**Background**

A brand that sells home-therapy goods online wants a rehabilitation glove set for people regaining hand movement after a stroke. Powered gloves open and close the fingers of both hands, and a table-top unit runs them. Two unpowered lead gloves let the healthy hand direct the weak one, and two massage balls complete the set. Users dress the hand at home, often with one good hand, and parcels travel by ordinary courier.

**Goals**

- Curl the fingertips by at least 140° on the three long fingers and 130° on thumb and little finger, and draw them straight again.
- Close a slack hand through 120° in 4 s or less, and press with 2 N at a fingertip.
- Work the two hands independently. The user can leave any finger out.
- If power fails or the user hits one stop control, no finger stays under force and nothing restarts by itself.
- Last 100,000 strokes.

**Constraints**

- 20,000 sets a year. The maker sews gloves and moulds its own plastic parts; it cannot process thermoplastic elastomers.
- Hands 180 to 198 mm long.
- A powered glove weighs at most 200 g without its line to the unit. The whole set weighs at most 1.3 kg without lines and balls.
- The unit fits within 200 × 120 × 80 mm and stands up to 0.8 m from the hands.
- Supply is a given 12 V, 2.5 A plug-in adapter with a 5.5 × 2.1 mm plug. Rated input is 21 W, and the set also runs 0.4 h without the adapter.
- Rooms up to 40 °C.
- The set works out of the box after six months in a warehouse, and survives a 0.8 m drop in its carton.

## Design

**What a weak finger asks for**

I start at the fingertip. It lies about 90 mm from the first knuckle, so 2 N there needs 2 × 0.090 = 0.18 N m at that knuckle. The middle joint is 56 mm from the tip and needs 0.11 N m; the last, at 26 mm, needs 0.05 N m. I take the joints to lie 12, 9 and 7 mm below the middle of the cloth on the back of the finger. I allow 65, 55 and 40° at the three, 160° in all. That stretches the cloth by 1.13 × 12 + 0.96 × 9 + 0.70 × 7 = 27 mm, so nothing stiff may run along the finger.

Rigid links lose here, because their pivots would have to follow joints that shift between a 180 and a 198 mm hand. Tendons need a second set to open the finger. About 10 mm below a joint, a tendon must also pull 0.18 / 0.010 = 18 N across weak skin. Air does both jobs with one part: a bellows on the back of the finger lengthens under pressure and curls it, and shortens under suction and straightens it. The wearer's own joints are the bearings, and the motors stay on the table.

**One tube of folds per finger**

The folds are 19 mm across and the bands between them 9.7 mm. With a 0.35 mm wall the mean diameter is 14 mm, or 154 mm². At 100 kPa that pushes with 15.4 N. The bellows axis runs 25, 22 and 20 mm above the three joints, which gives 0.38, 0.34 and 0.31 N m on a straight finger. A 15 mm bellows would give only 11 N and 0.25 N m at the middle joint, about what I estimate folds and cloth absorb there at full curl.

Four folds fill each gap between holders; the gap is 8 mm wherever the bellows runs straight. The holders are PP clips. They snap over seats sewn to the cloth one by one, so the 2 mm neoprene can stretch between them. The bellows ends button into HDPE webs in a root block and a tip cap.

I could blow each finger's tube in one piece, in two shapes, since the root has to veer sideways differently on long and short fingers. I use three shorter lengths, fused spigot in socket, because an even wall is easier to hold over fewer folds. Four blown shapes serve all ten fingers, since the root lengths turn over for the other side. The price is 20 fused splices a set, each of which must be leak-tested. The root length carries its own hose barb and the tip length is blown shut, so no holder has to seal.

The maker cannot run elastomers, so I specify LDPE. This is the design's weakest decision. I estimate fold strains of 12 %, and 18 % under pressure, at which I expect LDPE to yield.

**Two channels, ten taps**

Electric control of each finger would take one more solenoid valve for each of ten fingers. At 1 W apiece that is 10 W, nearly half the rating. Instead each hand has one channel, and each finger has a quarter-turn valve on the glove. A greased silicone seal in it is squeezed enough to keep the handle where it is set. A plain tap, shut on an inflated finger, would keep it inflated even after a stop. So this one opens its finger to the room as it shuts: a slot in the seal leads from the finger's tube to a 2.4 mm hole in the side of the valve body. The handles are 30 mm long and lie along the tube when open.

A channel is a bought 3.5 W diaphragm pump giving 3 L/min free and +120 or −50 kPa at most. Two three-way valves connect its outlet or its inlet to the glove. A relief valve limits the line to 110 kPa, and a sensor reads it. A normally open vent valve is held shut only while the hand works, so losing current opens the glove to the room.

A metre of 4 × 7 mm hose runs to each glove. Its plug seals with an O-ring. Air pushes it out with 0.11 MPa × 33.2 mm² = 3.7 N, against latches that I estimate hold about 20 N. On the wrist, a welded distributor inside an ABS housing splits the line into five, and ribs in base and lid grip the hose and the thumb tube against a pull.

The lead gloves are cut from padded mesh. Each has a button under a palm pad, which the closing fingertips press, and a metre of lead to a 3.5 mm jack.

**A unit that ships switched off**

The unit is two ABS shells under a tinted polycarbonate panel with 14 touch keys. Rubber sleeves carry the pumps, so that neither pump touches the shell. Foam-backed plates hold down the solenoid valves and the battery in a drop. Ten slots in the rear wall let heat out.

A red rocker stands alone in the left end, slightly proud. It cuts pumps, valves and controller together, and the controller must then wake idle. The set ships with it off.

At 20,000 sets a year there are 1.12 million clips and 1.52 million seats, so both are small mouldings with one side core and no separate fasteners. Cloth parts are die-cut flat. Only the fingertip pockets are drawn hot, over a last.

**Order of work**

Cloth is sewn first. Seats go on while the fingers lie open, and the pockets close them afterwards. The bellows are fused and tested, fitted with their holders, and snapped onto the seats. Tubes and hand valves follow, then the wrist housing, whose lid enters front edge first under the valve handles.

In the unit, pumps, valves and battery drop into the bottom shell from above, and the stop switch snaps in from outside. The power board goes in last, and its leads are plugged in once it is screwed down. For service, four screws from below free the top, and an actuator comes off its seats once the legs of its holders are spread.

**What holds, and what does not**

- **Curl:** 160° on the long fingers and 145° on thumb and little finger. The joints allow it; whether the air bends LDPE folds that far is to be tested.
- **Straightening:** 7.7 N of suction gives 0.15 to 0.19 N m. This is the weaker direction, and a strongly clenched hand may not open. How stiff a hand it must open is to be asked of the brand; wider folds would pull harder. To be tested.
- **Speed:** about 2.6 s for 120°, an estimate. To be tested.
- **2 N at the tip:** met on a straight finger. With the first knuckle fully bent and the rest straight, I count only on the 0.13 N m that I estimate is left at full curl, or 0.13 / 0.090 = 1.4 N. With the middle joint fully bent it is 0.10 / 0.056 = 1.8 N. Missed in both. The folds must grow beyond 19 mm until 0.18 and 0.11 N m are left at these joints, with more room between the little finger's root folds and the ring finger's root block, which almost touch now; the size has to be worked out for the final fold material, and will cost air and closing time.
- **Independent hands, any finger left out:** met.
- **No finger left under force:** met. A finger whose hand valve is open empties through the vent valve in the unit, and one whose hand valve is shut empties through the hole in that valve. On the 4 mm radius of the seal a 2.4 mm port reaches 17.5° to each side, so the hose side closes after 2 × 17.5 = 35° of turn. The slot starts at 72.5° and the hole ends at 48.6°, so the hole opens after 72.5 − 48.6 = 24°, and no handle position closes both ways. The hole gives the seal one more port to keep tight; that is to be tested.
- **No self-restart:** depends on firmware that wakes idle, which isn't in the model yet; to be tested.
- **100,000 strokes:** missed, as far as I can tell, since I expect LDPE to yield in the folds. A copolyester elastomer of about 50 Shore D, blown outside, is the first change to try.
- **Hand length:** the glove measures about 230 mm inside from cuff to middle fingertip, which leaves 32 mm of cuff behind the wrist of a 198 mm hand. Met.
- **Dressing with one good hand:** wrap and thumb strap close with hook tape, but whether a user can get five weak fingers into the pockets alone isn't shown; to be tried with users.
- **Mass:** about 165 g a glove and 1,180 g for the set. Met by estimate for the glove. The set is only 9 % under its limit, too close for an estimate, so that isn't shown; both are to be weighed.
- **Unit size:** 181 × 108 × 71 mm over the rocker. Met.
- **Reach:** 1 m of hose and of lead, but both leave at the rear. With the unit's front toward the user, passing it leaves 1,000 − 108 = 892 mm of hose and, with 96 mm inside the glove, 796 mm of lead, before any bend. Missed with the lead, not shown with the hose; both must be longer.
- **21 W:** I allow 1.8 A with every drive on, which would be 21.6 W, but the parts need less. Pumps and valves take 1.76 A at 7.4 V, or 13.0 W, and the electronics 0.15 A from the converter's 9.2 V, or 1.4 W; the charger is off while a programme runs. Even if a fifth of the input is lost on the way, that makes 14.4 / 0.8 = 18 W, or 1.5 A of the adapter's 2.5 A; its 5.5 × 2.1 mm plug fits the inlet. Met by estimate; to be measured.
- **0.4 h on battery:** the battery bypasses the charger and the step-down converter. Pumps and valves take 2 × 0.5 + 4 × 0.14 + 2 × 0.1 = 1.76 A and the electronics 0.15 A, so 1.2 Ah lasts 1.2 / 1.91 = 0.63 h. Met on rated capacity, but the battery plug is rated 2 A, which leaves little to spare and is less than its 2.5 A fuse lets through. It must become a 3 A XH plug, like the stop switch's.
- **Six months' storage:** with the switch off, 50 µA takes 0.22 of 1.2 Ah in 4,400 h. Self-discharge comes on top, so this isn't shown until the charge at packing has been worked out.
- **40 °C and the carton drop:** to be tested.

There is no position sensing, so the unit knows the pressure in a hand but not whether its fingers have moved.

The model that follows still has 19 mm folds of LDPE, metre-long hoses and leads, and the 2 A battery plug. I won't release it until all of these are changed, and both the new bellows and the hand valve are tested.

design.py (build123d, millimetres) builds the pieces and their assembly, and ends with product, the parts list, where each made piece names the folder of its shop programs. Its other words: bodies: what moves as one, the first standing still; joins: how the copies of a body hold; joints: a tree, each at 0 in the pose drawn; flexible: thin and springy; stops: copies that meet at the end of a range; cables: drawn only; order: each copy with the way it comes from, and how far; show: about six seconds of the product at work; stands: false if it is held, hung or bolted down; mounted: what a wall, door or bench holds; beside: lies by the product; prop: only held or worked on; slings: cloth or cord fast to two bodies; yearly: how many are made in a year; spec: the ratings, loads, sizes and flows of such a product; drives: what moves each axis; tools: tool points with their payload. Part 1 of 3:

FILE: design.py
"""Two-hand pneumatic rehabilitation glove set: two powered gloves, a two-channel pump unit, two mirror gloves and two spiked balls."""
import functools
import math
from collections import namedtuple

from build123d import *


DRAFT, SMALL_DRAFT = 1, 0.6
UP = (Align.CENTER, Align.CENTER, Align.MIN)
DOWN = (Align.CENTER, Align.CENTER, Align.MAX)
TURNED_OVER = Rot(0, 180, 0)
HANDS = ("left", "right")

# ---- Left hand: y runs from the cuff to the fingers, z out of the back of the hand. The right hand is its mirror image.
HAND = Pos(-150, 163, 317) * Rot(46, 0, 0) * Rot(0, -12, 0)
CLOTH = 2
WRAP_L = 102
MIDDLE_FACE = (8, 23)  # width at the cuff and at the far end of the wrap
# The fabric lies round the hand in flat faces with rolled bends
# The faces, outward from the middle finger: slope, the two widths, radius of the bend before it.
THUMB_SIDE = [(7, 7, 26, 20), (30, 9, 32, 8), (60, 40, 39, 8), (120, 13, 13, 8), (160, 14, 16, 10), (190, 50, 70, 14)]
LITTLE_SIDE = [(7, 7, 22, 20), (22, 30, 29, 12), (70, 13, 13, 10), (110, 12, 12, 10), (140, None, None, 12), (170, 40, 50, 12)]
THUMB_SIDE_REACH, LITTLE_SIDE_REACH = (72, 64, 62), (92, 76, 66, 62)  # of the wrap along its bends under the hand
INNER_FLAP, OUTER_FLAP, FLAP_R = (32, 62), (30, 44), 10  # the flaps that close the wrap
HOOK, HOOK_T, WRAP_HOOK_AT, STRAP_HOOK_AT = (22, 34), 1, (22, 30), 22  # hook tape, which grips the looped face of the wrap
BACK_SEAM = [(-32, 101), (-29, 93), (-12, 94), (-9, 106), (38, 107), (56, 96)]  # between the black wrap and the orange back
SEAM_IN_VIEW = ((10, 18), (33, 38))  # its stitches between the root blocks
WEB_EDGE = [(46, 134), (49, 126), (76, 115)]

# Fingers: face (side, number), origin on the flat pattern, splay, sideways turn of the fold groups behind that origin.
Finger = namedtuple("Finger", "face u v splay turns")
FINGERS = {
    "thumb": Finger((1, 3), 81, 80, -50, (-23,)),
    "index": Finger((1, 1), 30, 150, -1, (8, 8)),
    "middle": Finger((1, 0), -1, 149, 8, (8, 8)),
    "ring": Finger((-1, 1), -29, 137, 17, (8, 8)),
    "little": Finger((-1, 2), -46, 97, 33, (23,)),
}
PITCH = 15  # from clip to clip
CLIP_L = 7
SPLICES, TIP_CAP_AT = (0.5 * PITCH, 2.5 * PITCH), 4.5 * PITCH  # along the finger; one bellows lies over each knuckle
Knuckle = namedtuple("Knuckle", "at span")  # place along the finger, and range: 160 degrees in all on a long finger
LONG_ROOT, SHORT_ROOT = Knuckle(-PITCH, (-8, 65)), Knuckle((CLIP_L - PITCH) / 2, (-5, 50))
OUTER_KNUCKLES = [Knuckle(splice + PITCH - CLIP_L / 2, span) for splice, span in zip(SPLICES, ((-5, 55), (-4, 40)))]
# Closing a straight finger: 100 kPa, and the relief valve's 110, on 154 mm2 of bellows, 25, 22 and 20 mm above the wearer's three joints: 0.38, 0.34 and 0.31 N m.
# In a full stroke the neoprene stretches by 27 mm with about 10 N, and the folds are strained by 12 %, 18 % under pressure; 0.13, 0.10 and 0.16 N m are left.
# The pump curls a slack hand through 120 degrees in 2.6 s. Opening is the weaker way: 0.17 N m at -50 kPa, and the spring of folds and neoprene while the finger is bent.
KNUCKLE_TORQUE, KNUCKLE_PEAK, KNUCKLE_SPEED = 0.25, 0.27, 25
FINGER_KNUCKLES, THUMB_KNUCKLES = ("MCP", "PIP", "DIP"), ("CMC", "MCP", "IP")
FINGER_W, FINGER_TIP = 27, 84
THUMB_W, THUMB_TIP, THUMB_SHIFT = 35, 93, -2
THUMB_ROOT, LITTLE_ROOT = (-14, 12), (-12, 9)  # edges of the first panel at its seam
WEB, TONGUE_W, SLIT = -3.5, 18, 0.6  # a long finger leaves the back at the web, and reaches into it over its first knuckle
LONG_SEAM, SHORT_SEAM = -1.5 * PITCH, -0.5 * PITCH  # every cross seam lies under a clip seat
POCKET_START, POCKET_LEG, BINDING_W = 23, 4, 4
ALLOWANCE = 6  # of cloth beyond the stitches of a lapped seam
THREAD, CUFF_THREAD, THREAD_D, STITCH_IN, CUFF_HEM = "#d96a14 fabric", "#2a2826 fabric", 0.7, 2, 5

STRAP_AT, STRAP_SPLAY, STRAP_W, STRAP_L = (38, 48), -18, 30, 76
STRAP_TURN, STRAP_R, STRAP_TAIL = 128, 7, 84  # through the web onto the palm
PATCH, PATCH_AT, PATCH_T, PATCH_R = (17, 28), 24, 1, 3
PAD_W, PAD_FROM, PAD_TURN, PAD_LEG = 28, 50, 60, 2
PAD_R = STRAP_R + CLOTH

# ---- Actuator: y along the finger, z up from the fabric.
AXIS_H = 12
FOLD_D, BAND_D, FOLDS = 19, 9.7, 4  # folds in each group
BELLOWS_WALL = 0.35  # drawn even; a blown wall is thinner at the crests and thicker at bands and necks
BELLOWS_BORE = BAND_D - 2 * BELLOWS_WALL
FOLD_PITCH = (PITCH - CLIP_L) / FOLDS
SPLICE_L = 4  # of the spigot by which one length is fused into the next
NECK_D, NECK_L, KNOB_L, KNOB_EDGE = 7, 1.6, 2, 0.4  # both ends of a bellows are buttoned into a web
KNOB_END = NECK_L / 2 + KNOB_L
CLIP_W, CLIP_H, CLIP_R, CLIP_WALL = 17, 21, 4.5, 1.5
LEG_X = CLIP_W / 2 - CLIP_WALL
BARB, BARB_H, LEG_H, CLIP_WEB, WEB_FOOT, THROAT = 0.6, 2, 7, 1.4, 9.5, 6.4
SEAT_L, SEAT_W, SEAT_FLOOR, SEAT_GAP, SEAT_H, SNAP_PLAY = 13, 12, 1.4, 8, 3.6, 0.1
EYE_D, EYE_X, EYE_ROWS = 1.4, 2, (-4.7, -2, 2, 4.7)  # moulded holes by which a seat is sewn on
TENON_L, TENON_X, MORTISE_H = 2.4, LEG_X + 0.5, 2.4  # tenons lead the thrust of a bellows into the seat
CAP_L, CAP_TOP_L, CAP_NOSE_H, CAP_EDGE_R = 12.5, 9.5, 7, 0.8
BLOCK_L, BLOCK_R, BLOCK_SEAM, BLOCK_STEP = 21.5, 7, 10, 0.2

# ---- Air lines.
TUBE_D, TUBE_BORE = 7, 4
NIPPLE_D, NIPPLE_BARB, NIPPLE_TIP, NIPPLE_L, AIR_D = 4.6, 5.1, 4, 6, 2.4  # for 4 mm bore tube
NIPPLE = (NIPPLE_D, NIPPLE_BARB, NIPPLE_TIP, NIPPLE_L)
STRIPPED_BARB = 0.1  # height of a barb that is stripped from its core
BARREL_D, BARREL_H, HUB_H, HANDLE_L, HANDLE_W, HANDLE_H = 12, 14, 3, 30, 5, 4
PLUG_D, PLUG_BORE, PLUG_PLAY, LUG_H, LUG_ANGLE, VALVE_TURN = 8, 3, 0.1, 2, 45, 90
BLEED_Y = 1.8  # of the hole that opens a shut finger to the room: it opens after 24 degrees of turn, and the hose side closes after 35
FOOT_CAP_T = 1.3
FOOT_PIN_L, FOOT_CONE, FOOT_PRESS = 3.5, 0.5, 0.08  # the pin of the cap is tight in the plug, and is spun home until its cone has welded
STEM, STEM_R, STEM_END, SEAL_Z, SEAL_SQUEEZE = 5.2, 0.8, FOOT_CAP_T - BARREL_H / 2, (-3.4, 2.6), 0.15  # the seal is squeezed by 12 to 24 % and fills two thirds of its room
VALVE_SHOULDER, HUB_Z = 6.5, BARREL_H / 2 + 0.2
HANDLE_Z = HUB_Z + HUB_H
# Hand valves: place on the hand, heading, rise, lean about the tube. Each handle clears its neighbours, open or shut.
VALVES = {
    "thumb": ((49, 18, -20), -10, 0, 68),
    "index": ((16, 78, 8), -21, 3, -6),
    "middle": ((-5, 72, 11), -8, 5, -11),
    "ring": ((-21, 58, 11), 4, 4, -21),
}
LITTLE_VALVE_AT, LITTLE_VALVE_LEAN = 25.5, -50  # in line behind its root block
COLLAR_D, COLLAR_L, COLLAR_TAIL, COLLAR_AT = 13, 9, 10, 23
THUMB_LOOP = 39

MANIFOLD_AT, SADDLE_SPLAY, MANIFOLD_SPLAY, MANIFOLD_TILT, MANIFOLD_LIFT = (-7, 11), 14, 11, 36, 15
MANIFOLD_W, MANIFOLD_L, MANIFOLD_H, MANIFOLD_R = 78, 50, 19, 4
MANIFOLD_SIDE_BOW, MANIFOLD_FRONT_BOW, MANIFOLD_WALL, MANIFOLD_TAPER = 3, 4, 1.8, 0.4
LID_T, LID_RIM, LID_RIM_H = 2, 1.4, 0.5
TUB_H = MANIFOLD_H - LID_T
NOTCH_W, SPARE_NOTCH, SPARE_NOTCH_W = 9, -9, 5
OUTLETS, INLETS = (18, 6, -6, -18), (-25, 25)  # index to little finger; hose and thumb
FRONT_NOTCH, FRONT_NOTCH_W = 6, 44  # for the four branches
PORT_H = 9.5
GALLERY, GALLERY_Y, GALLERY_WALL = (60, 8, 13), -3, 1.5
RIDGE_AT, RIDGE_W, RIDGE_H, MELT_T = 0.8, 0.6, 0.4, 0.1  # energy director of the cover, and the film that it melts into
MANIFOLD_SCREWS = ((-14, -13), (14, -13))
PILLAR_H, SCREW_FLOOR = 9, 1.5
SADDLE_X, SADDLE_Y, SADDLE_W, SADDLE_WALL, SADDLE_WEB, SADDLE_SCREWS = -18.5, (-0.5, 15), 14, 1.6, 4.4, (6.5, 13.5)
FLANGE_Y, FLANGE_W, FLANGE_T, SADDLE_FOOT = (-4.5, 24), 22, 1, Rot(0, 0, MANIFOLD_TILT)  # sewn to the wrap all round the saddle
JAW, JAW_EYES = (11, 1.4), ((-9, 7), (-19, 6.6))  # y and bore: the first eye shuts on the tube behind its barb, the second pinches it at the wall
SMALL_SCREW_D, SMALL_SCREW_L, SMALL_HEAD_D, SMALL_PILOT_D = 2.2, 8, 4.2, 1.8  # thread-forming screws
SCREW_D, SCREW_L, HEAD_D, PILOT_D, LEAD_IN = 2.9, 9.5, 5.5, 2.4, 0.4

# ---- Pump unit: z from the table. One channel lies on each side of x = 0.
UNIT = Pos(35, 3, 0)
UNIT_W, UNIT_L, UNIT_R, END_BOW, SIDE_BOW = 180, 108, 14, 2.5, 6
UNIT_H, PARTING, FOOT_D, FOOT_H = 71, 48, 10, 3
WALL, RIB, BOTTOM_TAPER, BOTTOM_R, TOP_TAPER, TOP_R, LIP_H = 2.5, 1.3, 2.4, 6, 1.2, 2.5, 2
FLOOR, RIM, LIP, LIP_PLAY = FOOT_H + WALL, 1.4, 1.2, 0.2
LIP_INSIDE = RIM + LIP_PLAY + LIP
PANEL_INSET, PANEL_T, KEY_DEPTH, KEY_SLOPE = 5, 2.5, 0.4, 50
DECK = UNIT_H - PANEL_T - WALL
HALF_KEYS = [(5.5, 4, 7.5), (14.5, 4, 7.5), (64, 4, 7.5), (73, 4, 7.5), (24, -22, 10), (39, -22, 13), (54, -22, 10)]  # x, y, diameter
KEYS = [(side * x, y, d) for side in (-1, 1) for x, y, d in HALF_KEYS]
DISPLAY, DISPLAY_AT, WINDOW = (40.2, 12.8, 7), (39, 6), (37, 11)
SHELL_SCREW, FOOT_AT = (72, 40), (74, 28)
BAY_W, BAY_Y, BAY_TOP = 100, 49.5, 45.8  # flat for the sockets
BAY_INSIDE = BAY_Y - WALL
VENT, VENTS = (12, 1.6), [(x, 11 + 4 * k) for x in (-18.5, 18.5) for k in range(5)]
SWITCH_Z, SWITCH_RIM, SWITCH_CUT, SWITCH_DEPTH = 28, (21, 15, 2), (19.4, 13), 12.5  # the stop switch, a 21 x 15 snap-in rocker
SWITCH_TILT, SWITCH_TAB, SWITCH_TABS = 10, (0.8, 4.8, 7.5), (0, 7)
REAR_BAY, SWITCH_BAY, SWITCH_BAY_W = Pos(0, BAY_Y), Pos(-85.5, 10) * Rot(0, 0, 90), 27  # the switch has the left end to itself
PUMP_X, PUMP_Y, PUMP_Z, NOZZLE_PITCH = 27, -22, 22, 11  # 370-size diaphragm pump
HEAD_DIA, HEAD_L, MOTOR_D, MOTOR_L, TAB_PITCH = 27, 25, 24.4, 29, 16
SLEEVE_D, SLEEVE_FOOT, PUMP_SLEEVE_L, CLAMP_X, CLAMP_W, CLAMP_SPAN, CLAMP_T, SQUEEZE = 32, 18, 24, 40, 11, 42, 2, 0.2
SLEEVE_BORE = 26.6  # the sleeve swells on the pump head, so that the clamp squeezes it by a tenth
NEST_H, PUMP_NEST_H, NEST_PLAY = 2.8, 1.5, 0.2  # a pump's nest is low, so that the pump touches nothing but its sleeve
SOLENOID, SOLENOID_X, SOLENOID_Y, SOLENOID_Z = (13, 17, 13), 7.4, 13.5, (13.7, 26.7)  # inlet valve under outlet valve
SOLENOID_HEAD, SPIGOT_D, SPIGOT_BARB, SPIGOT_TIP, SPIGOT_L, SPIGOT_BORE, INNER_TUBE_D = 7, 3.8, 4.2, 3.5, 5, 2, 5  # 3 x 5 tube
DUMP, DUMP_Y, DUMP_Z, DUMP_HEAD, DUMP_EAR, DUMP_EAR_T = (10, 15, 10), 12.5, 16.5, 5, 9.5, 1  # the vent valve, in line with its spigot on the air socket
BATTERY, BATTERY_AT = (38, 20, 37), (62, 19)
BATTERY_RIB_T, BATTERY_RIB_H = 1.6, 28  # up to the middle of the upper cell
PLATE_SPAN, PLATE_W, PLATE_T, POST_D = 36, 10, 2.5, 6
FOAM, FOAM_T, FOAM_SET = (26, PLATE_W), 3, 2  # under each retaining plate, squeezed by a third
HEADER_X, HEADER_Y, HEADER_Z, HEADER_D, HEADER_TOP, HEADER_EARS = 37, 41, 20.5, 6, 8.5, 9
RELIEF_D, RELIEF_L = 7, 13
SOCKET_D, SOCKET_BORE, SOCKET_L, SOCKET_DEPTH = 10.4, 6.5, 13, 9
ORING, ORING_AT, STEM_D, STEM_L = (4, 1.5), 4, 8.4, 9
FINS, FIN_D, FIN_T, FIN_PITCH, FIN_CORE = 3, 15, 2, 4, 6  # the grip of the hose plug
PLUG_L = STEM_L + (FINS - 1) * FIN_PITCH + FIN_T
# Two latches hold the hose plug with about 20 N against the 3.7 N with which the air pushes it out
LATCH_R, LATCH_DEPTH, LATCH_AT, LATCH_END, LATCH_ANGLE, LATCH_T, LATCH_W, LATCH_BAR = 4.5, 0.75, 1.8, 3.4, 55, 1.3, 5, 1.8
BOARD_T, LINK_H, LINK_PITCH, HEADER_BASE, LINK_GAP = 1.6, 11, 2.54, 2.5, 0.4
POWER_BOARD, POWER_Z, POWER_POSTS = (-44, -10, 44, 46.4), 44, ((23.5, -5), (24, 30))  # tall parts down, lead sockets and sensors up
BOARD_NOTCH, NOTCH_R, POWER_TOP = (33, 37), 2, POWER_Z + BOARD_T  # the sensor tubes rise through its rear corners
CONTROL_BOARD, CONTROL_POSTS = (-79, -30, 79, 30), ((70, -22), (70, 23), (10, -22))
CONTROL_Z = POWER_TOP + LINK_H + LINK_GAP
LEAD_X = {"pump": 39.5, "inlet valve": 31.5, "outlet valve": 14.5}  # sockets along the front edge
SIDE_LEAD_Y, DUMP_LEAD_Y = 30, 4  # sockets in the side edges: battery and stop switch; vent valves
SENSOR_AT, SENSOR_TUBE_D = (21, 39.9), 4  # 2.5 x 4 tube
LINK_AT, LINK_PINS, JACK_X = (0, -5), 8, 16
DC_SOCKET, DC_AXIS, JACK, JACK_AXIS, SENSOR, SENSOR_PORT = (9, 14, 11), 6.5, (6, 14, 5), 2.5, (7, 7, 3.5), 3.2  # 5.5 x 2.1 inlet, 3.5 mm jacks
SOCKET_LEGS = [(0, 7.7, 1.6), (0, 13.7, 1.6), (-4.7, 10.7, 1.6), *((x, y, 1.5) for x in (-JACK_X, JACK_X) for y in (3.4, 10.4))]  # x, way behind the mouth, hole
JACK_PIN, JACK_GRIP, WIRE_D, LEAD_D = 14, 18, 1.2, 2.4
WIRE_COLOURS = ("red plastic", "black plastic", "yellow plastic")
Series = namedtuple("Series", "length height pitch")
PH, XH, LEAD_PLUG_OUT = Series(6, 4.8, 2), Series(7, 6.1, 2.5), 2  # JST side-entry sockets
LEAD_Z = POWER_TOP + PH.height / 2
KEY_SPRING_D, KEY_SPRING_WIRE, KEY_SPRING_FREE = 6, 0.4, 12.5  # tinned, and soldered by its closed end turn to a pad that is wider than it
KEY_SPRING_L = UNIT_H - PANEL_T - CONTROL_Z - BOARD_T

# ---- Mirror gloves, palm up, with the edge of the back at z = 0; and the balls.
MIRROR_AT, MIRROR_SPLAY = {"right": (122, 92), "left": (270, 92)}, -3
MIRROR_W, MIRROR_L, MIRROR_H, MIRROR_R, MIRROR_CUFF = (70, 112), 148, 12, 6, (0, -9, 120)  # width at the cuff and at the finger ends
MIRROR_DEEP, MIRROR_BACK_R = 16, 4  # the back lies inside the sides of the palm, which lap it by two allowances
OPENING = [(4, -5, 3), (4, 28, 3), (13, 32, 6), (13, 60, 12)]  # half of the keyhole in the back, which lets the hand in
TAB, TAB_AT, TAB_T = (52, 22), 12, 3  # hook-faced: sewn on at one side of the keyhole, it grips the looped back at the other
MIRROR_SLITS, SLIT_W, SLIT_END, FOURCHETTE_LEG, PIPING = (30, 0, -30), 8, 116, 30, 3  # a fourchette's allowance stands out, overcast as piping
STALL_AT, STALL_RISE, STALL_T, STALL_R, SEAM_GAP = (42, 47, 1), 35, 22, 8, 0.4  # the thumb: where its underside leaves the side of the glove
STALL_W, STALL_TOP, STALL_UNDER = (40, 24), (-14, 15), (-1, 30)  # width at root and mouth; ends of its top and of its underside
THUMB_HOLE, THUMB_HOLE_ENDS = [(42, 29, 10), (18.5, 29, 12), (18.5, 66, 12), (45, 63.5, 10)], (32, 56)  # on the flat pattern of the palm
LEAD_L, COIL_AT, COIL_TURNS = 1000, 62, 4  # the spare length of a lead is stowed in its glove
PALM_PAD, PALM_PAD_AT, PALM_PAD_T = (84, 38), (-3, 87), 3
BUTTON_D, BUTTON_H = 16, 6  # under the pad
BALL_AT, BALL_D, BALL_CORE, BALL_WALL, SPIKE_D = [(181, -18), (259, -18)], 70, 54, 2, 5.6
SPIKE_RINGS = (3, 9, 14, 18, 20, 20, 18, 14, 9, 3)
SPIKE_TIP, SPIKE_STEP = 0.7, 180 / len(SPIKE_RINGS)


# ======== Sheet features: a blank is cut flat, with its face at z = 0, and rolled down along straight bends.
Bend = namedtuple("Bend", "start along across angle radius width frame")


def point(place, *xyz):
    return (place * Pos(*xyz)).position


def way(place, *xyz):
    return point(place, *xyz) - place.position


def bends_through(lines, radii, side=1):
    """The bends that make a sheet's faces meet in these lines. The last line only fixes the last face."""
    frame, bends = Location(), []
    for (a, b), (c, _), radius in zip(lines, lines[1:], radii):
        a, b, c = (point(frame.inverse(), p) for p in (a, b, c))
        along = (b - a).normalized()
        across = Vector(along.Y, -along.X) * side
        angle = math.atan2((a - c).Z, (c - a).dot(across))
        start = a - across * (radius + CLOTH) * math.tan(angle / 2)
        width = angle * (radius + CLOTH / 2)
        centre = start - Vector(0, 0, radius + CLOTH)
        frame = frame * Pos(centre) * Location((0, 0, 0), along * side, math.degrees(angle)) * Pos(-centre - across * width)
        bends.append(Bend(start, along, across, angle, radius, width, frame))
    return bends


def parted(faces, at, across):
    """What lies before and what lies beyond a line."""
    before, beyond = [], []
    for face in faces:
        for bit in face.split(Plane(at, z_dir=across), keep=Keep.ALL):
            (beyond if (bit.center() - at).dot(across) > 0 else before).append(bit)
    return before, beyond


def rolled(face, bend):
    """The part of a blank that lies in a bend, with its edges square to the sheet."""
    outer = bend.radius + CLOTH
    centre, tilt = bend.start - Vector(0, 0, outer), bend.angle / 2
    up = Vector(0, 0, math.cos(tilt)) + bend.across * math.sin(tilt)
    out = bend.across * math.cos(tilt) - Vector(0, 0, math.sin(tilt))

    def seen(p, height):
        turn = (p - bend.start).dot(bend.across) / bend.width * bend.angle - tilt
        return centre + bend.along * (p - bend.start).dot(bend.along) + (up + out * math.tan(turn)) * height

    def outline(height):
        edges = []
        for edge in face.outer_wire().edges():
            straight = edge.geom_type == GeomType.LINE and abs((edge % 0).dot(bend.across)) < 1e-6
            edges.append(Edge.make_line(seen(edge @ 0, height), seen(edge @ 1, height)) if straight else Edge.make_spline([seen(edge @ (k / 8), height) for k in range(9)], parameters=list(range(9))))
        return Wire(edges)

    with BuildPart(mode=Mode.PRIVATE) as roll:
        with BuildSketch(Plane(centre, x_dir=-up, z_dir=bend.along)):
            Circle(outer)
            Circle(bend.radius, mode=Mode.SUBTRACT)
        extrude(amount=300, both=True)
        add(Solid.make_loft([outline(bend.radius * math.cos(tilt) - 1), outline(outer + 1)], ruled=True), mode=Mode.INTERSECT)
    return roll.part


def draped(blank, *runs):
    """A blank rolled along each run of bends."""
    faces, solids = blank.faces(), []
    flat = lambda bits: [Solid.extrude(bit, (0, 0, -CLOTH)) for bit in bits]
    for run in runs:
        faces, rest = parted(faces, run[0].start, run[0].across)
        for bend, before, after in zip(run, [Location(), *(b.frame for b in run)], [*run[1:], None]):
            zone, rest = parted(rest, bend.start + bend.across * bend.width, bend.across)
            level, rest = parted(rest, after.start, after.across) if after else (rest, [])
            solids += [before * rolled(bit, bend) for bit in zone] + [bend.frame * solid for solid in flat(level)]
    first, *others = flat(faces) + solids
    return first.fuse(*others, tol=1e-3)


def pattern(corners):
    """A flat blank from its corners: (x, y), or (x, y, radius)."""
    with BuildSketch(mode=Mode.PRIVATE) as blank:
        with BuildLine():
            Polyline([c[:2] for c in corners], close=True)
        make_face()
        for x, y, radius in (c for c in corners if len(c) > 2):
            fillet(blank.vertices().sort_by_distance((x, y, 0))[0], radius)
    return blank.sketch


# ======== Where things lie on the hand.
@functools.cache
def hand_lines(side):
    """The lines in which the glove's faces meet, round one side of the hand. The outer flap ends on the inner one."""
    lines = [[Vector(side * w / 2, y) for w, y in zip(MIDDLE_FACE, (0, WRAP_L))]]
    for slope, *widths, _ in THUMB_SIDE if side > 0 else LITTLE_SIDE:
        down = Vector(side * math.cos(math.radians(slope)), 0, -math.sin(math.radians(slope)))
        if None in widths:
            widths = [to_plane(p, down, palm(1)) for p in lines[-1]]
        lines.append([p + down * w for p, w in zip(lines[-1], widths)])
    return lines


@functools.cache
def hand_bends(side):
    return bends_through(hand_lines(side), [row[-1] for row in (THUMB_SIDE if side > 0 else LITTLE_SIDE)], side)


def hand_face(side, number):
    return hand_bends(side)[number - 1].frame if number else Location()


def palm(layers):
    return Plane(hand_face(1, len(THUMB_SIDE)) * Pos(0, 0, layers * (CLOTH + HOOK_T)))


def to_plane(start, direction, plane):
    return (plane.origin - start).dot(plane.z_dir) / direction.dot(plane.z_dir)


def on_pattern(name, x, y):
    """A point of a finger on the flat pattern of the glove."""
    finger = FINGERS[name]
    return tuple(point(Pos(finger.u, finger.v) * Rot(0, 0, finger.splay), x, y))[:2]


def finger_place(name):
    finger = FINGERS[name]
    return hand_face(*finger.face) * Pos(finger.u, finger.v) * Rot(0, 0, finger.splay)


def is_long(name):
    return len(FINGERS[name].turns) > 1


def knuckles(name):
    return dict(zip(THUMB_KNUCKLES if name == "thumb" else FINGER_KNUCKLES, (LONG_ROOT if is_long(name) else SHORT_ROOT, *OUTER_KNUCKLES)))


def veer(turn):
    """Between two folds that are closed on their inner side and fan out on the other."""
    rim = -math.copysign(FOLD_D / 2, turn)
    return Pos(rim, 0) * Rot(0, 0, turn) * Pos(-rim, 0)


def fold_places(turn):
    """From the middle of a clip: the start of each fold of the next group, and the middle of the next clip."""
    places = [Pos(0, CLIP_L / 2)]
    for _ in range(FOLDS - 1):
        places.append(places[-1] * Pos(0, FOLD_PITCH) * veer(turn / (FOLDS - 1)))
    return places, places[-1] * Pos(0, FOLD_PITCH + CLIP_L / 2)


def stations(name):
    """Root block, clips and tip cap along one finger, from the root out."""
    places = [Pos(0, TIP_CAP_AT - k * PITCH) for k in range(5, -1, -1)]
    for turn in FINGERS[name].turns:
        places.insert(0, places[0] * fold_places(turn)[1].inverse())
    return places


def clip_places(name):
    return [finger_place(name) * place for place in stations(name)]


def valve_place(name):
    if name == "little":
        return clip_places(name)[0] * Pos(0, -LITTLE_VALVE_AT, AXIS_H) * Rot(0, LITTLE_VALVE_LEAN, 0)
    at, heading, rise, lean = VALVES[name]
    return Pos(at) * Rot(0, 0, heading) * Rot(rise, lean, 0)


def saddle_place():
    """On the wrap, under the middle of the manifold."""
    return hand_face(-1, 2) * Pos(*MANIFOLD_AT) * Rot(0, 0, SADDLE_SPLAY)


def manifold_place():
    return saddle_place() * Pos(0, 0, MANIFOLD_LIFT) * Rot(-MANIFOLD_TILT, 0, 0) * Rot(0, 0, MANIFOLD_SPLAY)


def strap_place():
    return hand_face(1, 2) * Pos(*STRAP_AT, CLOTH) * Rot(0, 0, STRAP_SPLAY)


def worn(hand, place=Location()):
    """A place on the left hand, or its mirror image on the right."""
    plane = Plane(HAND * place)
    if hand == "left":
        return plane.location
    image = lambda v: Vector(-v.X, v.Y, v.Z)
    return Plane(image(plane.origin), x_dir=-image(plane.x_dir), z_dir=image(plane.z_dir)).location


def handed(piece, hand):
    if hand == "left":
        return piece
    with BuildPart() as other:
        add(piece)
        mirror(about=Plane.YZ, mode=Mode.REPLACE)
    return other.part


# ======== Fabric of the powered gloves.
def wrap_corners():
    def at(bend, along, across=0):
        return tuple(bend.start + bend.across * (bend.width / 2 + across) + bend.along * along)[:2]

    def flap(bend, widths, reach):
        return [(*at(bend, 0, widths[0]), FLAP_R), (*at(bend, reach, widths[1]), FLAP_R)]

    thumb, little = hand_bends(1), hand_bends(-1)
    return [
        *(at(b, 0) for b in (*little[::-1], *thumb)),
        *flap(thumb[-1], INNER_FLAP, THUMB_SIDE_REACH[-1] - 6),
        *(at(b, reach) for b, reach in zip(thumb[::-1], THUMB_SIDE_REACH[::-1])),
        *(on_pattern("thumb", x, SHORT_SEAM) for x in THUMB_ROOT[::-1]),
        *BACK_SEAM[::-1],
        *(on_pattern("little", x, SHORT_SEAM) for x in LITTLE_ROOT[::-1]),
        *(at(b, reach) for b, reach in zip(little[2:], LITTLE_SIDE_REACH)),
        *flap(little[-1], OUTER_FLAP, LITTLE_SIDE_REACH[-1] - 6)[::-1],
    ]


def tongue(name):
    """The notch of the back in which a long finger starts."""
    half = TONGUE_W / 2
    return [on_pattern(name, *at) for at in ((half, WEB), (half, LONG_SEAM), (-half, LONG_SEAM), (-half, WEB))]


def thumb_edges(y):
    """The thumb widens from its root to the mouth of its pocket."""
    share = min(1, (y - SHORT_SEAM) / (POCKET_START - SHORT_SEAM))
    return [root + share * (THUMB_SHIFT + side * THUMB_W / 2 - root) for side, root in zip((-1, 1), THUMB_ROOT)]


def back_corners():
    half, thumb_web = FINGER_W / 2, WEB + PITCH
    return [
        *BACK_SEAM,
        on_pattern("thumb", THUMB_ROOT[0], SHORT_SEAM),
        on_pattern("thumb", thumb_edges(thumb_web)[0] - 2 * SLIT, thumb_web),
        *WEB_EDGE[::-1],
        *(corner for name in ("index", "middle", "ring") for corner in (on_pattern(name, half, WEB), *tongue(name), on_pattern(name, -half - SLIT * (name == "middle"), WEB))),
    ]


@functools.cache
def make_wrist_wrap(hand):
    if hand == "right":
        return handed(make_wrist_wrap("left"), hand)
    with BuildPart() as wrap:
        add(draped(pattern(wrap_corners()), hand_bends(1), hand_bends(-1)))
    return wrap.part


@functools.cache
def make_glove_back(hand):
    if hand == "right":
        return handed(make_glove_back("left"), hand)
    with BuildPart() as back:
        add(draped(pattern(back_corners()), hand_bends(1)[:3], hand_bends(-1)[:2]))
    return back.part


def strip_corners(*rows):
    """A blank from its rows: y, and x at its two edges."""
    return [(edges[1], y) for y, edges in rows] + [(edges[0], y) for y, edges in rows[::-1]]


def centred(width):
    return -width / 2, width / 2


def tip_corners(width, tip, shift=0):
    (left, right), radius = (shift + x for x in centred(width)), width / 2 - 0.1
    return [(left, SPLICES[1]), (right, SPLICES[1]), (right, tip, radius), (left, tip, radius)]


# The back of a finger is one length of neoprene for each knuckle, cemented and blind-stitched to the next over its whole width
PANELS = {
    "Finger root panel": strip_corners((LONG_SEAM, centred(TONGUE_W)), (WEB, centred(TONGUE_W)), (WEB, centred(FINGER_W)), (SPLICES[0], centred(FINGER_W))),
    "Little finger panel": strip_corners((SHORT_SEAM, LITTLE_ROOT), (SPLICES[0], centred(FINGER_W))),
    "Finger panel": strip_corners(*((y, centred(FINGER_W)) for y in SPLICES)),
    "Fingertip panel": tip_corners(FINGER_W, FINGER_TIP),
    "Thumb root panel": strip_corners(*((y, thumb_edges(y)) for y in (SHORT_SEAM, SPLICES[0]))),
    "Thumb panel": strip_corners(*((y, thumb_edges(y)) for y in (SPLICES[0], POCKET_START, SPLICES[1]))),
    "Thumb tip panel": tip_corners(THUMB_W, THUMB_TIP, THUMB_SHIFT),
}


def make_panel(name):
    """Faced alike on both sides, so that it is turned over for the other hand."""
    with BuildPart() as panel:
        extrude(pattern(PANELS[name]), amount=CLOTH / 2, both=True)
    return panel.part


def u_section(width, leg, inset):
    """Open toward y = 0, as round the palm side of a finger under its back panel."""
    with BuildSketch(mode=Mode.PRIVATE) as section:
        SlotCenterToCenter(2 * leg, width - 2 * inset, rotation=90)
        split(bisect_by=Plane.XZ)
    return section.sketch


U_STRIPS = {"Pocket binding": (FINGER_W, POCKET_LEG, BINDING_W), "Fourchette": (SLIT_W, FOURCHETTE_LEG, MIRROR_H + MIRROR_DEEP + 2 * PIPING)}


def make_u_strip(width, leg, length):
    """A strip that is rolled through half a turn."""
    with BuildPart() as strip:
        extrude(Plane.XZ * (u_section(width, leg, 0) - u_section(width, leg, CLOTH)), amount=length, dir=(0, 1, 0))
    return strip.part


def fingertip(width, tip, inset):
    length, section = tip - POCKET_START - width / 2, Plane.XZ * u_section(width, POCKET_LEG, inset)
    with BuildPart(mode=Mode.PRIVATE) as last:
        extrude(section, amount=length, dir=(0, 1, 0))
        revolve(Pos(0, length) * split(section, Plane.YZ, mode=Mode.PRIVATE), Axis((0, length, 0), (0, 0, 1)), 180)
    return last.part


def pocket_room(width, tip):
    """The last, on the neck against which the allowance is turned in and trimmed to a feather edge."""
    neck = fingertip(width, tip, STITCH_IN + ALLOWANCE).faces().filter_by(Plane.XY)[0]
    with BuildPart(mode=Mode.PRIVATE) as room:
        add(fingertip(width, tip, CLOTH))
        split(bisect_by=Plane.XY.offset(-CLOTH), keep=Keep.BOTTOM)
        extrude(Pos(0, 0, -CLOTH) * neck, amount=4 * CLOTH, dir=(0, 0, 1))
        fillet([edge for edge in room.edges() if edge.center().Y > 1 and neck.distance_to((edge @ 0.5) + Vector(0, 0, CLOTH)) < 1e-3], 1.2 * CLOTH)
    return room.part


def make_tip_pocket(width, tip):
    """Its allowance is turned in under the back of the finger, and stitched through on a glover's post machine."""
    with BuildPart() as pocket:
        add(fingertip(width, tip, 0))
        fillet(pocket.edges().group_by(Axis.Z)[-1].sort_by(Axis.Y)[1:], CLOTH)
        add(pocket_room(width, tip), mode=Mode.SUBTRACT)
    return pocket.part


@functools.cache
def strap_bends():
    """From the back of the hand through the thumb web, and onto the closed wrap."""
    turn, outside = math.radians(STRAP_TURN), Plane(strap_place().inverse() * palm(2).location)
    corner = STRAP_L + (STRAP_R + CLOTH) * math.tan(turn / 2)
    down = Vector(0, math.cos(turn), -math.sin(turn))
    web = [Vector(x, corner) for x in (STRAP_W / 2, -STRAP_W / 2)]
    edge = [p + down * to_plane(p, down, outside) for p in web]
    onward = outside.z_dir.cross(edge[0] - edge[1])
    return bends_through([web, edge, [p + onward for p in edge]], (STRAP_R, STRAP_R))


def strap_corners():
    last = strap_bends()[-1]
    length, half = last.start.Y + STRAP_TAIL, STRAP_W / 2
    return [(x, y, half - 0.1) for x, y in ((-half, 0), (half, 0), (half, length), (-half, length))]


@functools.cache
def make_thumb_strap(hand):
    if hand == "right":
        return handed(make_thumb_strap("left"), hand)
    with BuildPart() as strap:
        add(draped(pattern(strap_corners()), strap_bends()))
    return strap.part


def make_strap_pad():
    """Pads the strap where it turns through the thumb web."""
    with BuildPart() as pad:
        with BuildSketch():
            with Locations((PAD_R + CLOTH / 2, 0)):
                Rectangle(CLOTH, PAD_W)
        revolve(axis=Axis.Y, revolution_arc=PAD_TURN)
        for end in pad.faces().filter_by(GeomType.PLANE).sort_by(SortBy.AREA).filter_by(lambda f: abs(f.normal_at().Y) < 0.5):
            extrude(end, amount=PAD_LEG)
    return pad.part


def rounded_corners(size, radius):
    return [(sx * size[0] / 2, sy * size[1] / 2, radius) for sx, sy in ((-1, -1), (1, -1), (1, 1), (-1, 1))]


def make_patch(size, thickness):
    """A flat cut with round corners: strap patch, hook tape, palm pad, plate pad."""
    with BuildPart() as patch:
        extrude(pattern(rounded_corners(size, PATCH_R)), amount=thickness)
    return patch.part


def hook_places():
    """Under the outer flap of the wrap, and under the tail of the thumb strap."""
    flap, tail, under = hand_bends(-1)[-1], strap_bends()[-1], Pos(0, 0, -CLOTH - HOOK_T)
    middle = flap.start + flap.across * (flap.width / 2 + WRAP_HOOK_AT[0]) + flap.along * WRAP_HOOK_AT[1]
    on_flap = Plane(middle, x_dir=flap.along.cross(Vector(0, 0, 1)), z_dir=(0, 0, 1)).location
    return flap.frame * on_flap * under, strap_place() * tail.frame * Pos(0, tail.start.Y + STRAP_TAIL - STRAP_HOOK_AT) * under


# ======== Actuator. Its mouldings are drawn along their own z, which lies along the finger, with y up from the fabric.
ALONG_FINGER = Rot(90, 0, 0) * Rot(0, 180, 0)


# The veer of each group of folds. One length is blown for each knuckle, as it lies on the hand, and the three are fused into one tube
BELLOWS = {"Finger root bellows": (*FINGERS["index"].turns, 0), "Short root bellows": (*FINGERS["little"].turns, 0), "Bellows": (0, 0), "Tip bellows": (0, 0)}
ALONG_Y = Rot(-90, 0, 0)


def fold(inset):
    """One fold along y, round at its root and its crest."""
    root, crest = BAND_D / 2 - inset, FOLD_D / 2 - inset
    ridge = FOLD_PITCH / 4 + BELLOWS_WALL / 2 - inset
    valley = FOLD_PITCH / 2 - ridge
    with BuildPart(mode=Mode.PRIVATE) as ring:
        with BuildSketch():
            with BuildLine():
                RadiusArc((root, 0), (root + valley, valley), valley)
                Line((root + valley, valley), (crest - ridge, valley))
                ThreePointArc((crest - ridge, valley), (crest, FOLD_PITCH / 2), (crest - ridge, FOLD_PITCH - valley))
                Line((crest - ridge, FOLD_PITCH - valley), (root + valley, FOLD_PITCH - valley))
                RadiusArc((root + valley, FOLD_PITCH - valley), (root, FOLD_PITCH), valley)
                Polyline((root, FOLD_PITCH), (0, FOLD_PITCH), (0, 0), (root, 0))
            make_face()
        revolve(axis=Axis.Y)
    return ring.part


def bellows_end(kind, wall, reach):
    """Along y, from the last fold past the middle of its holder: the outside, or with a wall the room inside. An open end runs on by reach."""
    band, neck, spigot = (d / 2 - wall for d in (BAND_D, NECK_D, BELLOWS_BORE))
    lap, web, face, edge = SPLICE_L / 2, NECK_L / 2 + wall, KNOB_END - wall, KNOB_EDGE - 0.6 * wall
    button = [(band, -web - edge), (band - edge, -web), (neck, -web), (neck, web), (band - edge, web), (band, web + edge), (band, face - edge), (band - edge, face)]
    barb = [(r - wall, KNOB_END + y if y else face) for r, y in barb_profile(*NIPPLE)]
    profile = {"spigot": [(band, -lap - 0.5), (spigot, -lap), (spigot, lap - 0.6), (spigot - 0.3, lap)], "socket": [(band, lap)], "nozzle": button + barb, "blind": button}[kind]
    if reach and kind != "blind":
        profile.append((profile[-1][0], profile[-1][1] + reach))
    return ALONG_Y * turned([(band, -CLIP_L / 2), *profile])


def bellows_body(name, wall=0, reach=(0, 0)):
    """Along y from the middle of the holder behind it: its outside, or with a wall the room inside."""
    root, clip, solids = BAND_D / 2 - wall, Location(), []
    band = Rot(180, 0, 0) * bellows_end("nozzle" if "root" in name else "socket", wall, reach[0])
    for turn in BELLOWS[name]:
        folds, after = fold_places(turn)
        solids += [clip * band, *(clip * place * fold(wall) for place in folds)]
        if turn:
            disc = Face(Wire.make_circle(root, Plane((0, FOLD_PITCH, 0), x_dir=(1, 0, 0), z_dir=(0, 1, 0))))
            solids += [clip * place * Solid.revolve(disc, turn / (FOLDS - 1), Axis((-FOLD_D / 2, FOLD_PITCH, 0), (0, 0, 1))) for place in folds[:-1]]
        clip, band = clip * after, ALONG_Y * turned([(root, y) for y in centred(CLIP_L)])
    return (clip * bellows_end("blind" if name == "Tip bellows" else "spigot", wall, reach[1])).fuse(*solids, tol=1e-4)


def parison_ends(name):
    """Where a root length is trimmed: square to the parison, which hangs from its barb to its spigot"""
    last = Location()
    for turn in BELLOWS[name]:
        last *= fold_places(turn)[1]
    barb, spigot = Vector(0, -KNOB_END - NIPPLE_L), point(last, 0, SPLICE_L / 2)
    return Plane(barb, z_dir=spigot - barb), Plane(spigot, z_dir=barb - spigot)


def make_bellows(name):
    with BuildPart() as bellows:
        add(bellows_body(name, reach=(1, 1) if "root" in name else (0, 0)))
        for trim in parison_ends(name) if "root" in name else ():
            split(bisect_by=trim)
        add(bellows_body(name, BELLOWS_WALL, (2, 2)), mode=Mode.SUBTRACT)
    return bellows.part


def arch(radius, inset=0, below=0):
    """The outline of clip, tip cap and root block."""
    with BuildSketch(mode=Mode.PRIVATE) as outline:
        Rectangle(CLIP_W - 2 * inset, CLIP_H - inset + below, align=(Align.CENTER, Align.MAX))
        fillet(outline.vertices().group_by(Axis.Y)[-1], radius - inset)
    return Pos(0, CLIP_H - inset) * outline.sketch


def barbs():
    """Hooks at the foot of both legs, with their lead-in."""
    with BuildSketch(mode=Mode.PRIVATE) as hooks:
        Polygon((LEG_X + 0.5, 0.2), (LEG_X + 0.5, BARB_H), (LEG_X - BARB, BARB_H), (LEG_X - BARB, BARB_H - 0.5), (LEG_X, 0.2), align=None)
        mirror(about=Plane.YZ)
    return hooks.sketch


def mortises(below=0):
    """In the foot of both legs, open toward the fabric, for the tenons of the seat."""
    inner, outer = LEG_X - BARB - 0.4, TENON_X + 1.5 * SNAP_PLAY
    return [Pos(x, -below, -TENON_L / 2 - SNAP_PLAY) * Solid.make_box(outer - inner, MORTISE_H + below, TENON_L + 2 * SNAP_PLAY) for x in (inner, -outer)]


def hood(radius):
    """The room in a holder: it takes the bellows and the seat, and leaves the legs free to snap over it."""
    return arch(radius, CLIP_WALL, 1) - barbs()


def buttonhole():
    """In the web of tip cap and root block. The neck of the bellows snaps up through its throat"""
    with BuildSketch(mode=Mode.PRIVATE) as hole:
        Polygon(*strip_corners((LEG_H - 1, centred(THROAT + 3)), (WEB_FOOT, centred(THROAT)), (AXIS_H, centred(THROAT))), align=None)
        with Locations((0, AXIS_H)):
            Circle(NECK_D / 2)
    return hole.sketch


def make_clip():
    """Its web closes round more than half of a band of the bellows."""
    with BuildPart() as clip:
        extrude(arch(CLIP_R), amount=CLIP_L / 2, both=True, taper=SMALL_DRAFT)
        for side in (-1, 1):
            extrude(Pos(0, 0, side * CLIP_L / 2) * hood(CLIP_R), amount=CLIP_L / 2, dir=(0, 0, -side), taper=SMALL_DRAFT, mode=Mode.SUBTRACT)
        with BuildSketch():
            add(arch(CLIP_R, CLIP_WALL / 2))
            split(bisect_by=Plane.XZ.offset(-WEB_FOOT), keep=Keep.BOTTOM)
            with Locations((0, AXIS_H)):
                Circle(BAND_D / 2, mode=Mode.SUBTRACT)
        extrude(amount=CLIP_WEB / 2, both=True)
        add(mortises(1), mode=Mode.SUBTRACT)
    return clip.part


def make_clip_seat():
    """Sewn on like a button: under a clip by its four inner holes, so that the neoprene can stretch, and at the ends of a finger by all eight.

    The clip snaps over its ledges, and its tenons keep the clip from sliding off
    """
    foot, ledge, under = LEG_X - BARB - SNAP_PLAY, LEG_X - SNAP_PLAY, BARB_H + SNAP_PLAY / 2
    with BuildPart() as seat:
        with BuildSketch():
            Rectangle(SEAT_W, SEAT_FLOOR, align=(Align.CENTER, Align.MIN))
        extrude(amount=SEAT_L / 2, both=True, taper=SMALL_DRAFT)
        with BuildSketch():
            Polygon((SEAT_GAP / 2, 0), (foot, 0), (foot, under), (ledge, under), (ledge, under + 0.6), (foot - 0.2, SEAT_H), (SEAT_GAP / 2, SEAT_H), align=None)
            mirror(about=Plane.YZ)
        extrude(amount=CLIP_L / 2 - 0.2, both=True, taper=SMALL_DRAFT)
        with Locations(*both(((foot - 0.5 + TENON_X) / 2, 0))):
            Box(TENON_X - foot + 0.5, under + 0.1, TENON_L, align=(Align.CENTER, Align.MIN, Align.CENTER))
        with Locations(seat_eyes()):
            Cylinder(EYE_D / 2, SEAT_FLOOR, align=UP, mode=Mode.SUBTRACT)
    return seat.part


def seat_eyes():
    return [Pos(side * EYE_X, 0, row) * ALONG_Y for side in (-1, 1) for row in EYE_ROWS]


def cap_nose():
    slope = math.degrees(math.atan2(CAP_L - CAP_TOP_L, CLIP_H - CAP_NOSE_H))
    return Plane((0, CAP_NOSE_H, CAP_L - CLIP_L / 2), x_dir=(1, 0, 0)).rotated((-slope, 0, 0))


def knob_room(below=0):
    """In the tip cap, between its web and its nose; open toward the fabric."""
    top, slope = CLIP_H - CLIP_WALL - 0.3, math.tan(math.radians(SMALL_DRAFT))
    rear, front, half = CLIP_WEB / 2 - top * slope, CAP_L - CLIP_L / 2 - CLIP_WALL, LEG_X - BARB - 0.5
    with BuildPart(mode=Mode.PRIVATE) as room:
        with BuildSketch():
            Polygon(*strip_corners((-below, centred(2 * (half + below * slope))), (top, centred(2 * (half - top * slope)))), align=None)
            fillet(vertices().group_by(Axis.Y)[-1], CLIP_R - 2)
        extrude(amount=CAP_L)
        with BuildSketch(Plane.YZ):
            Polygon((-below, rear - below * slope), (top, CLIP_WEB / 2), (top, front - CAP_L + CAP_TOP_L), (CAP_NOSE_H, front - CAP_NOSE_H * slope), (-below, front + below * slope), align=None)
        extrude(amount=CLIP_W, both=True, mode=Mode.INTERSECT)
    return room.part


def make_tip_cap():
    """Holds the closed end of the bellows, and snaps over a seat."""
    rear, web = -CLIP_L / 2, -CLIP_WEB / 2
    with BuildPart() as cap:
        extrude(Pos(0, 0, rear) * arch(CLIP_R), amount=CAP_L, taper=SMALL_DRAFT)
        split(bisect_by=cap_nose(), keep=Keep.BOTTOM)
        fillet([edge for edge in cap.edges() if min(v.Z for v in edge.vertices()) > 0 and edge.center().Y > 1 and abs(edge.center().Y - CAP_NOSE_H) > 0.1], CAP_EDGE_R)
        extrude(Pos(0, 0, rear) * hood(CLIP_R), amount=web - rear, taper=SMALL_DRAFT, mode=Mode.SUBTRACT)
        legs = split(hood(CLIP_R), Plane.XZ.offset(-LEG_H), mode=Mode.PRIVATE)
        extrude(Pos(0, 0, rear) * legs, amount=CAP_L - CLIP_WALL - 0.2, taper=SMALL_DRAFT, mode=Mode.SUBTRACT)
        extrude(Pos(0, 0, web) * buttonhole(), amount=CLIP_WEB, mode=Mode.SUBTRACT)
        add([knob_room(), *mortises(1)], mode=Mode.SUBTRACT)
    return cap.part

def barb_profile(shank, barb, tip, length):
    """Radii and heights of a spigot with one barb halfway."""
    return [(shank / 2, 0), (shank / 2, length / 2 - 0.3), (barb / 2, length / 2), (tip / 2, length)]


def nipple(place):
    """For 4 mm bore tube, along the z of its place."""
    return place * turned(barb_profile(*NIPPLE))


def make_root_block():
    """Holds the root of the bellows, and snaps over a seat. Its hood over the tube steps in at a seam."""
    front = CLIP_L / 2
    seam, rear = front - BLOCK_SEAM, front - BLOCK_L
    with BuildPart() as block:
        extrude(Pos(0, 0, seam) * arch(BLOCK_R), amount=BLOCK_SEAM, taper=SMALL_DRAFT)
        extrude(Pos(0, 0, seam) * arch(BLOCK_R, BLOCK_STEP), amount=seam - rear, dir=(0, 0, -1), taper=SMALL_DRAFT)
        extrude(Pos(0, 0, front) * hood(BLOCK_R), amount=front, dir=(0, 0, -1), taper=SMALL_DRAFT, mode=Mode.SUBTRACT)
        extrude(Pos(0, 0, -front) * hood(BLOCK_R), amount=front, taper=SMALL_DRAFT, mode=Mode.SUBTRACT)
        extrude(Pos(0, 0, rear) * arch(BLOCK_R, CLIP_WALL - BLOCK_STEP, 1), amount=BLOCK_L - CLIP_L, taper=SMALL_DRAFT, mode=Mode.SUBTRACT)
        with BuildSketch():
            add(arch(BLOCK_R, CLIP_WALL / 2))
            split(bisect_by=Plane.XZ.offset(-LEG_H), keep=Keep.BOTTOM)
            add(buttonhole(), mode=Mode.SUBTRACT)
        extrude(amount=CLIP_WEB / 2, both=True)
        add(mortises(1), mode=Mode.SUBTRACT)
    return block.part


# ======== Hand valve: y along the tube, z along the plug.
def sector(radius, angle, middle):
    with BuildSketch(mode=Mode.PRIVATE) as wedge:
        with BuildLine():
            arc = CenterArc((0, 0), radius, middle - angle / 2, angle)
            Polyline(arc @ 1, (0, 0), arc @ 0)
        make_face()
    return wedge.sketch


def bore_radius(z):
    return PLUG_D / 2 + z * math.tan(math.radians(DRAFT))


def turned(profile):
    """A round body about z, from its radii and heights."""
    ends = [(0, profile[k][1]) for k in (-1, 0)]
    return Solid.revolve(Face(Wire.make_polygon([(r, 0, z) for r, z in (*profile, *ends)])), 360, Axis.Z)


def valve_bore(bottom, play=0):
    """With play: the neck of the plug."""
    return turned([(bore_radius(z) - play, z) for z in (bottom, HUB_Z)])


def make_valve_body():
    half = BARREL_H / 2
    with BuildPart() as body:
        add(turned([(BARREL_D / 2 - abs(z) * math.tan(math.radians(DRAFT)), z) for z in (STEM_END + 2 * PLUG_PLAY, 0, half)]))
        Cylinder(TUBE_D / 2 - 0.2, 2 * VALVE_SHOULDER, rotation=(90, 0, 0))
        for side in (-1, 1):
            add(nipple(Pos(0, side * VALVE_SHOULDER) * Rot(-90 * side, 0, 0)))
        add(valve_bore(-half), mode=Mode.SUBTRACT)
        Cylinder(AIR_D / 2, 2 * (VALVE_SHOULDER + NIPPLE_L), rotation=(90, 0, 0), mode=Mode.SUBTRACT)
        with Locations((BARREL_D / 2, BLEED_Y, 0)):  # to the room
            Cylinder(AIR_D / 2, BARREL_D, rotation=(0, 90, 0), mode=Mode.SUBTRACT)
        for lug in (90, 270):
            extrude(Pos(0, 0, half - LUG_H) * sector(BARREL_D, VALVE_TURN + LUG_ANGLE, lug - VALVE_TURN / 2), amount=LUG_H, mode=Mode.SUBTRACT)
    return body.part


def plug_hollow():
    """It takes the pin of the cap, behind a lead-in."""
    mouth = PLUG_BORE / 2 + 0.1
    return turned([(mouth + FOOT_CONE, STEM_END), (mouth, STEM_END + FOOT_CONE), (mouth, STEM_END + FOOT_PIN_L), (mouth - 0.2, HANDLE_Z + HANDLE_H - 2)])


def make_valve_cap():
    """Spin-welded into the foot of the plug: it shuts the plug's hollow, and keeps the plug in its body."""
    pin = (PLUG_BORE + FOOT_PRESS) / 2 + 0.1
    with BuildPart() as cap:
        Cylinder(BARREL_D / 2, FOOT_CAP_T, align=DOWN)
        fillet(cap.edges().sort_by(Axis.Z)[0], 0.5)
        add(turned([(pin + FOOT_CONE, 0), (pin, FOOT_CONE), (pin, FOOT_PIN_L - 0.5), (pin - 0.3, FOOT_PIN_L)]))
    return cap.part


def stem(shrink=0):
    """Square, so that the seal turns with it."""
    with BuildPart(mode=Mode.PRIVATE) as square:
        with BuildSketch(Plane.XY.offset(SEAL_Z[1])):
            RectangleRounded(STEM - shrink, STEM - shrink, STEM_R)
        extrude(amount=STEM_END - SEAL_Z[1], taper=SMALL_DRAFT)
    return square.part


def make_valve_seal():
    """Greased and squeezed between stem and body: it shuts the ports, and its friction keeps the handle set.

    Its slot stays on the finger's port through the whole turn, and joins it to the hole in the body as the hose side closes
    """
    (low, high), radius = SEAL_Z, lambda z: bore_radius(z) + SEAL_SQUEEZE
    with BuildPart() as seal:
        add(turned([(radius(low) - 0.5, low), (radius(low + 0.8), low + 0.8), (radius(high), high)]))
        add(stem(0.1), mode=Mode.SUBTRACT)
        Cylinder(AIR_D / 2, BARREL_D, rotation=(90, 0, 0), align=UP, mode=Mode.SUBTRACT)
        with Locations((AIR_D / 2, -AIR_D / 2, 0)):
            Box(BARREL_D, BARREL_D, AIR_D, align=(Align.MAX, Align.MIN, Align.CENTER), mode=Mode.SUBTRACT)
    return seal.part


def make_valve_plug():
    """Open when the handle lies along the tube. Two lugs stop it in the notches of the body."""
    hub = BARREL_D / 2
    with BuildPart() as plug:
        for shrink, z in ((0, HANDLE_Z), (0.1, HANDLE_Z + HANDLE_H)):
            with BuildSketch(Plane.XY.offset(z)) as handle:
                RectangleRounded(HANDLE_W - 2 * shrink, HANDLE_L - 2 * shrink, 2 - shrink)
                Circle(hub + 0.2 - shrink)
                fillet([v for v in handle.vertices() if 1 < abs(v.Y) < hub + 0.2], 3)
        loft(ruled=True)
        fillet(plug.edges().group_by(Axis.Z)[-1], 1)
        with Locations((0, 0, HUB_Z)):
            Cone(hub - 0.3, hub - 0.2, HUB_H, align=UP)
        for lug in (90, 270):
            extrude(Pos(0, 0, HUB_Z) * sector(hub - 0.4, LUG_ANGLE - 0.5, lug), amount=LUG_H, dir=(0, 0, -1))
        add([valve_bore(SEAL_Z[1], PLUG_PLAY), stem()])
        add(plug_hollow(), mode=Mode.SUBTRACT)
        Cylinder(AIR_D / 2, BARREL_D, rotation=(90, 0, 0), mode=Mode.SUBTRACT)
    return plug.part


def make_tube_collar():
    with BuildPart() as collar:
        Cone(COLLAR_D / 2, COLLAR_D / 2 - 0.2, COLLAR_L, align=UP)
        with BuildSketch():
            add(sector(COLLAR_D / 2, 80, 90))
            Circle(COLLAR_D / 2 - 1.2, mode=Mode.SUBTRACT)
        extrude(amount=COLLAR_TAIL, dir=(0, 0, -1), taper=SMALL_DRAFT)
        Cone(TUBE_D / 2, TUBE_D / 2 - 0.1, COLLAR_L, align=UP, mode=Mode.SUBTRACT)
    return collar.part


# ======== Manifold: y toward the fingers.
def bowed(crown, facing, half_chord, rise, inset):
    """The disc whose rim makes one bowed side of an outline."""
    radius = (half_chord**2 + rise**2) / (2 * rise)
    with BuildSketch(mode=Mode.PRIVATE) as disc:
        Circle(radius - inset)
    return Pos(crown) * Rot(0, 0, facing + 180) * Pos(radius, 0) * disc.sketch


def manifold_outline(inset=0):
    x, y, back = MANIFOLD_W / 2, MANIFOLD_L / 2, MANIFOLD_FRONT_BOW / 2
    with BuildSketch(mode=Mode.PRIVATE) as outline:
        add(bowed((0, y), 90, x - MANIFOLD_SIDE_BOW, MANIFOLD_FRONT_BOW, inset))
        for side in (-1, 1):
            add(bowed((side * x, -back), 90 - 90 * side, y - back, MANIFOLD_SIDE_BOW, inset), mode=Mode.INTERSECT)
        split(bisect_by=Plane.XZ.offset(y - inset), keep=Keep.BOTTOM)
        fillet(outline.vertices(), MANIFOLD_R - inset)
    return outline.sketch


def notch(x, width, y0, y1):
    """A way for tubes, open toward the lid."""
    with BuildPart(mode=Mode.PRIVATE) as cut:
        with BuildSketch(Plane.XZ.offset(-y0)):
            Polygon((x - width / 2, PORT_H - 1), (x + width / 2, PORT_H - 1), (x + width / 2 + 0.5, MANIFOLD_H), (x - width / 2 - 0.5, MANIFOLD_H), align=None)
            with Locations((x, PORT_H - 1)):
                Circle(width / 2) if width <= NOTCH_W else SlotOverall(width, NOTCH_W)
        extrude(amount=y0 - y1)
    return cut.part


def manifold_notches():
    reach = MANIFOLD_L / 2 + 1
    rear = (*((x, NOTCH_W) for x in INLETS), (SPARE_NOTCH, SPARE_NOTCH_W))
    return [notch(FRONT_NOTCH, FRONT_NOTCH_W, 13, reach), *(notch(x, width, -reach, 4 - reach) for x, width in rear)]


def manifold_tub(inset):
    """The outside or the inside of the base."""
    with BuildPart(mode=Mode.PRIVATE) as tub:
        loft([Pos(0, 0, inset) * manifold_outline(inset + MANIFOLD_TAPER), Pos(0, 0, TUB_H) * manifold_outline(inset)], ruled=True)
        fillet(tub.edges().group_by(Axis.Z)[0], 2.3 - inset)
    return tub.part


def jaws(root, tube):
    """Ribs of the base or the lid, from the height of their root to that of the tubes: they grip the hose and the thumb tube against a pull."""
    reach = math.copysign(abs(tube - root) - 0.1, tube - root)
    with BuildPart(mode=Mode.PRIVATE) as ribs:
        with BuildSketch(Plane.XY.offset(root)):
            with Locations(*((x, y) for x in INLETS for y, _ in JAW_EYES)):
                Rectangle(*JAW)
        extrude(amount=reach, taper=SMALL_DRAFT)
        for y, eye in JAW_EYES:
            with Locations(*((x, y, tube) for x in INLETS)):
                Cylinder(eye / 2, 2 * JAW[1], rotation=(90, 0, 0), mode=Mode.SUBTRACT)
    return ribs.part


def saddle_screws():
    """In the floor of the base."""
    return [point(Rot(0, 0, -MANIFOLD_SPLAY), SADDLE_X, y) for y in SADDLE_SCREWS]


@functools.cache
def make_manifold_base(hand):
    if hand == "right":
        return handed(make_manifold_base("left"), hand)
    with BuildPart() as base:
        add(manifold_tub(0))
        add(manifold_tub(MANIFOLD_WALL), mode=Mode.SUBTRACT)
        with BuildSketch(Plane.XY.offset(MANIFOLD_WALL)):  # nest for the distributor
            with Locations((0, GALLERY_Y)):
                Rectangle(GALLERY[0] + 2.8, GALLERY[1] + 2.8)
                Rectangle(GALLERY[0] + 0.4, GALLERY[1] + 0.4, mode=Mode.SUBTRACT)
        extrude(amount=2)
        with Locations(MANIFOLD_SCREWS):
            Cone(3.6, 3.3, PILLAR_H, align=UP)
            Cone(SMALL_HEAD_D / 2 + 0.35, SMALL_HEAD_D / 2 + 0.15, PILLAR_H - SCREW_FLOOR, align=UP, mode=Mode.SUBTRACT)
            Cylinder(SMALL_SCREW_D / 2 + 0.15, PILLAR_H, align=UP, mode=Mode.SUBTRACT)
        with Locations(saddle_screws()):
            Cylinder(SMALL_SCREW_D / 2 + 0.15, MANIFOLD_WALL, align=UP, mode=Mode.SUBTRACT)
        add(manifold_notches(), mode=Mode.SUBTRACT)
        add(jaws(MANIFOLD_WALL, PORT_H))
    return base.part


def make_manifold_lid():
    with BuildPart() as lid:
        extrude(manifold_outline(), amount=LID_T, taper=DRAFT)
        fillet(lid.edges().group_by(Axis.Z)[-1], 0.6)
        extrude(Pos(0, 0, LID_T) * manifold_outline(LID_RIM), amount=-LID_RIM_H, mode=Mode.SUBTRACT)
        extrude(manifold_outline(MANIFOLD_WALL + 0.2) - manifold_outline(MANIFOLD_WALL + 1.3), amount=-1.5)
        with Locations(MANIFOLD_SCREWS):
            Cone(2.3, 2.5, TUB_H - PILLAR_H, align=DOWN)
        add([pilot((x, y, PILLAR_H - TUB_H), TUB_H - PILLAR_H, SMALL_PILOT_D) for x, y in MANIFOLD_SCREWS], mode=Mode.SUBTRACT)
        add(jaws(0, PORT_H - TUB_H))
    return lid.part


def port(x, side):
    """The root of a distributor spigot, with y along the air's way to the fingers."""
    return Pos(x, GALLERY_Y + side * GALLERY[1] / 2, PORT_H)
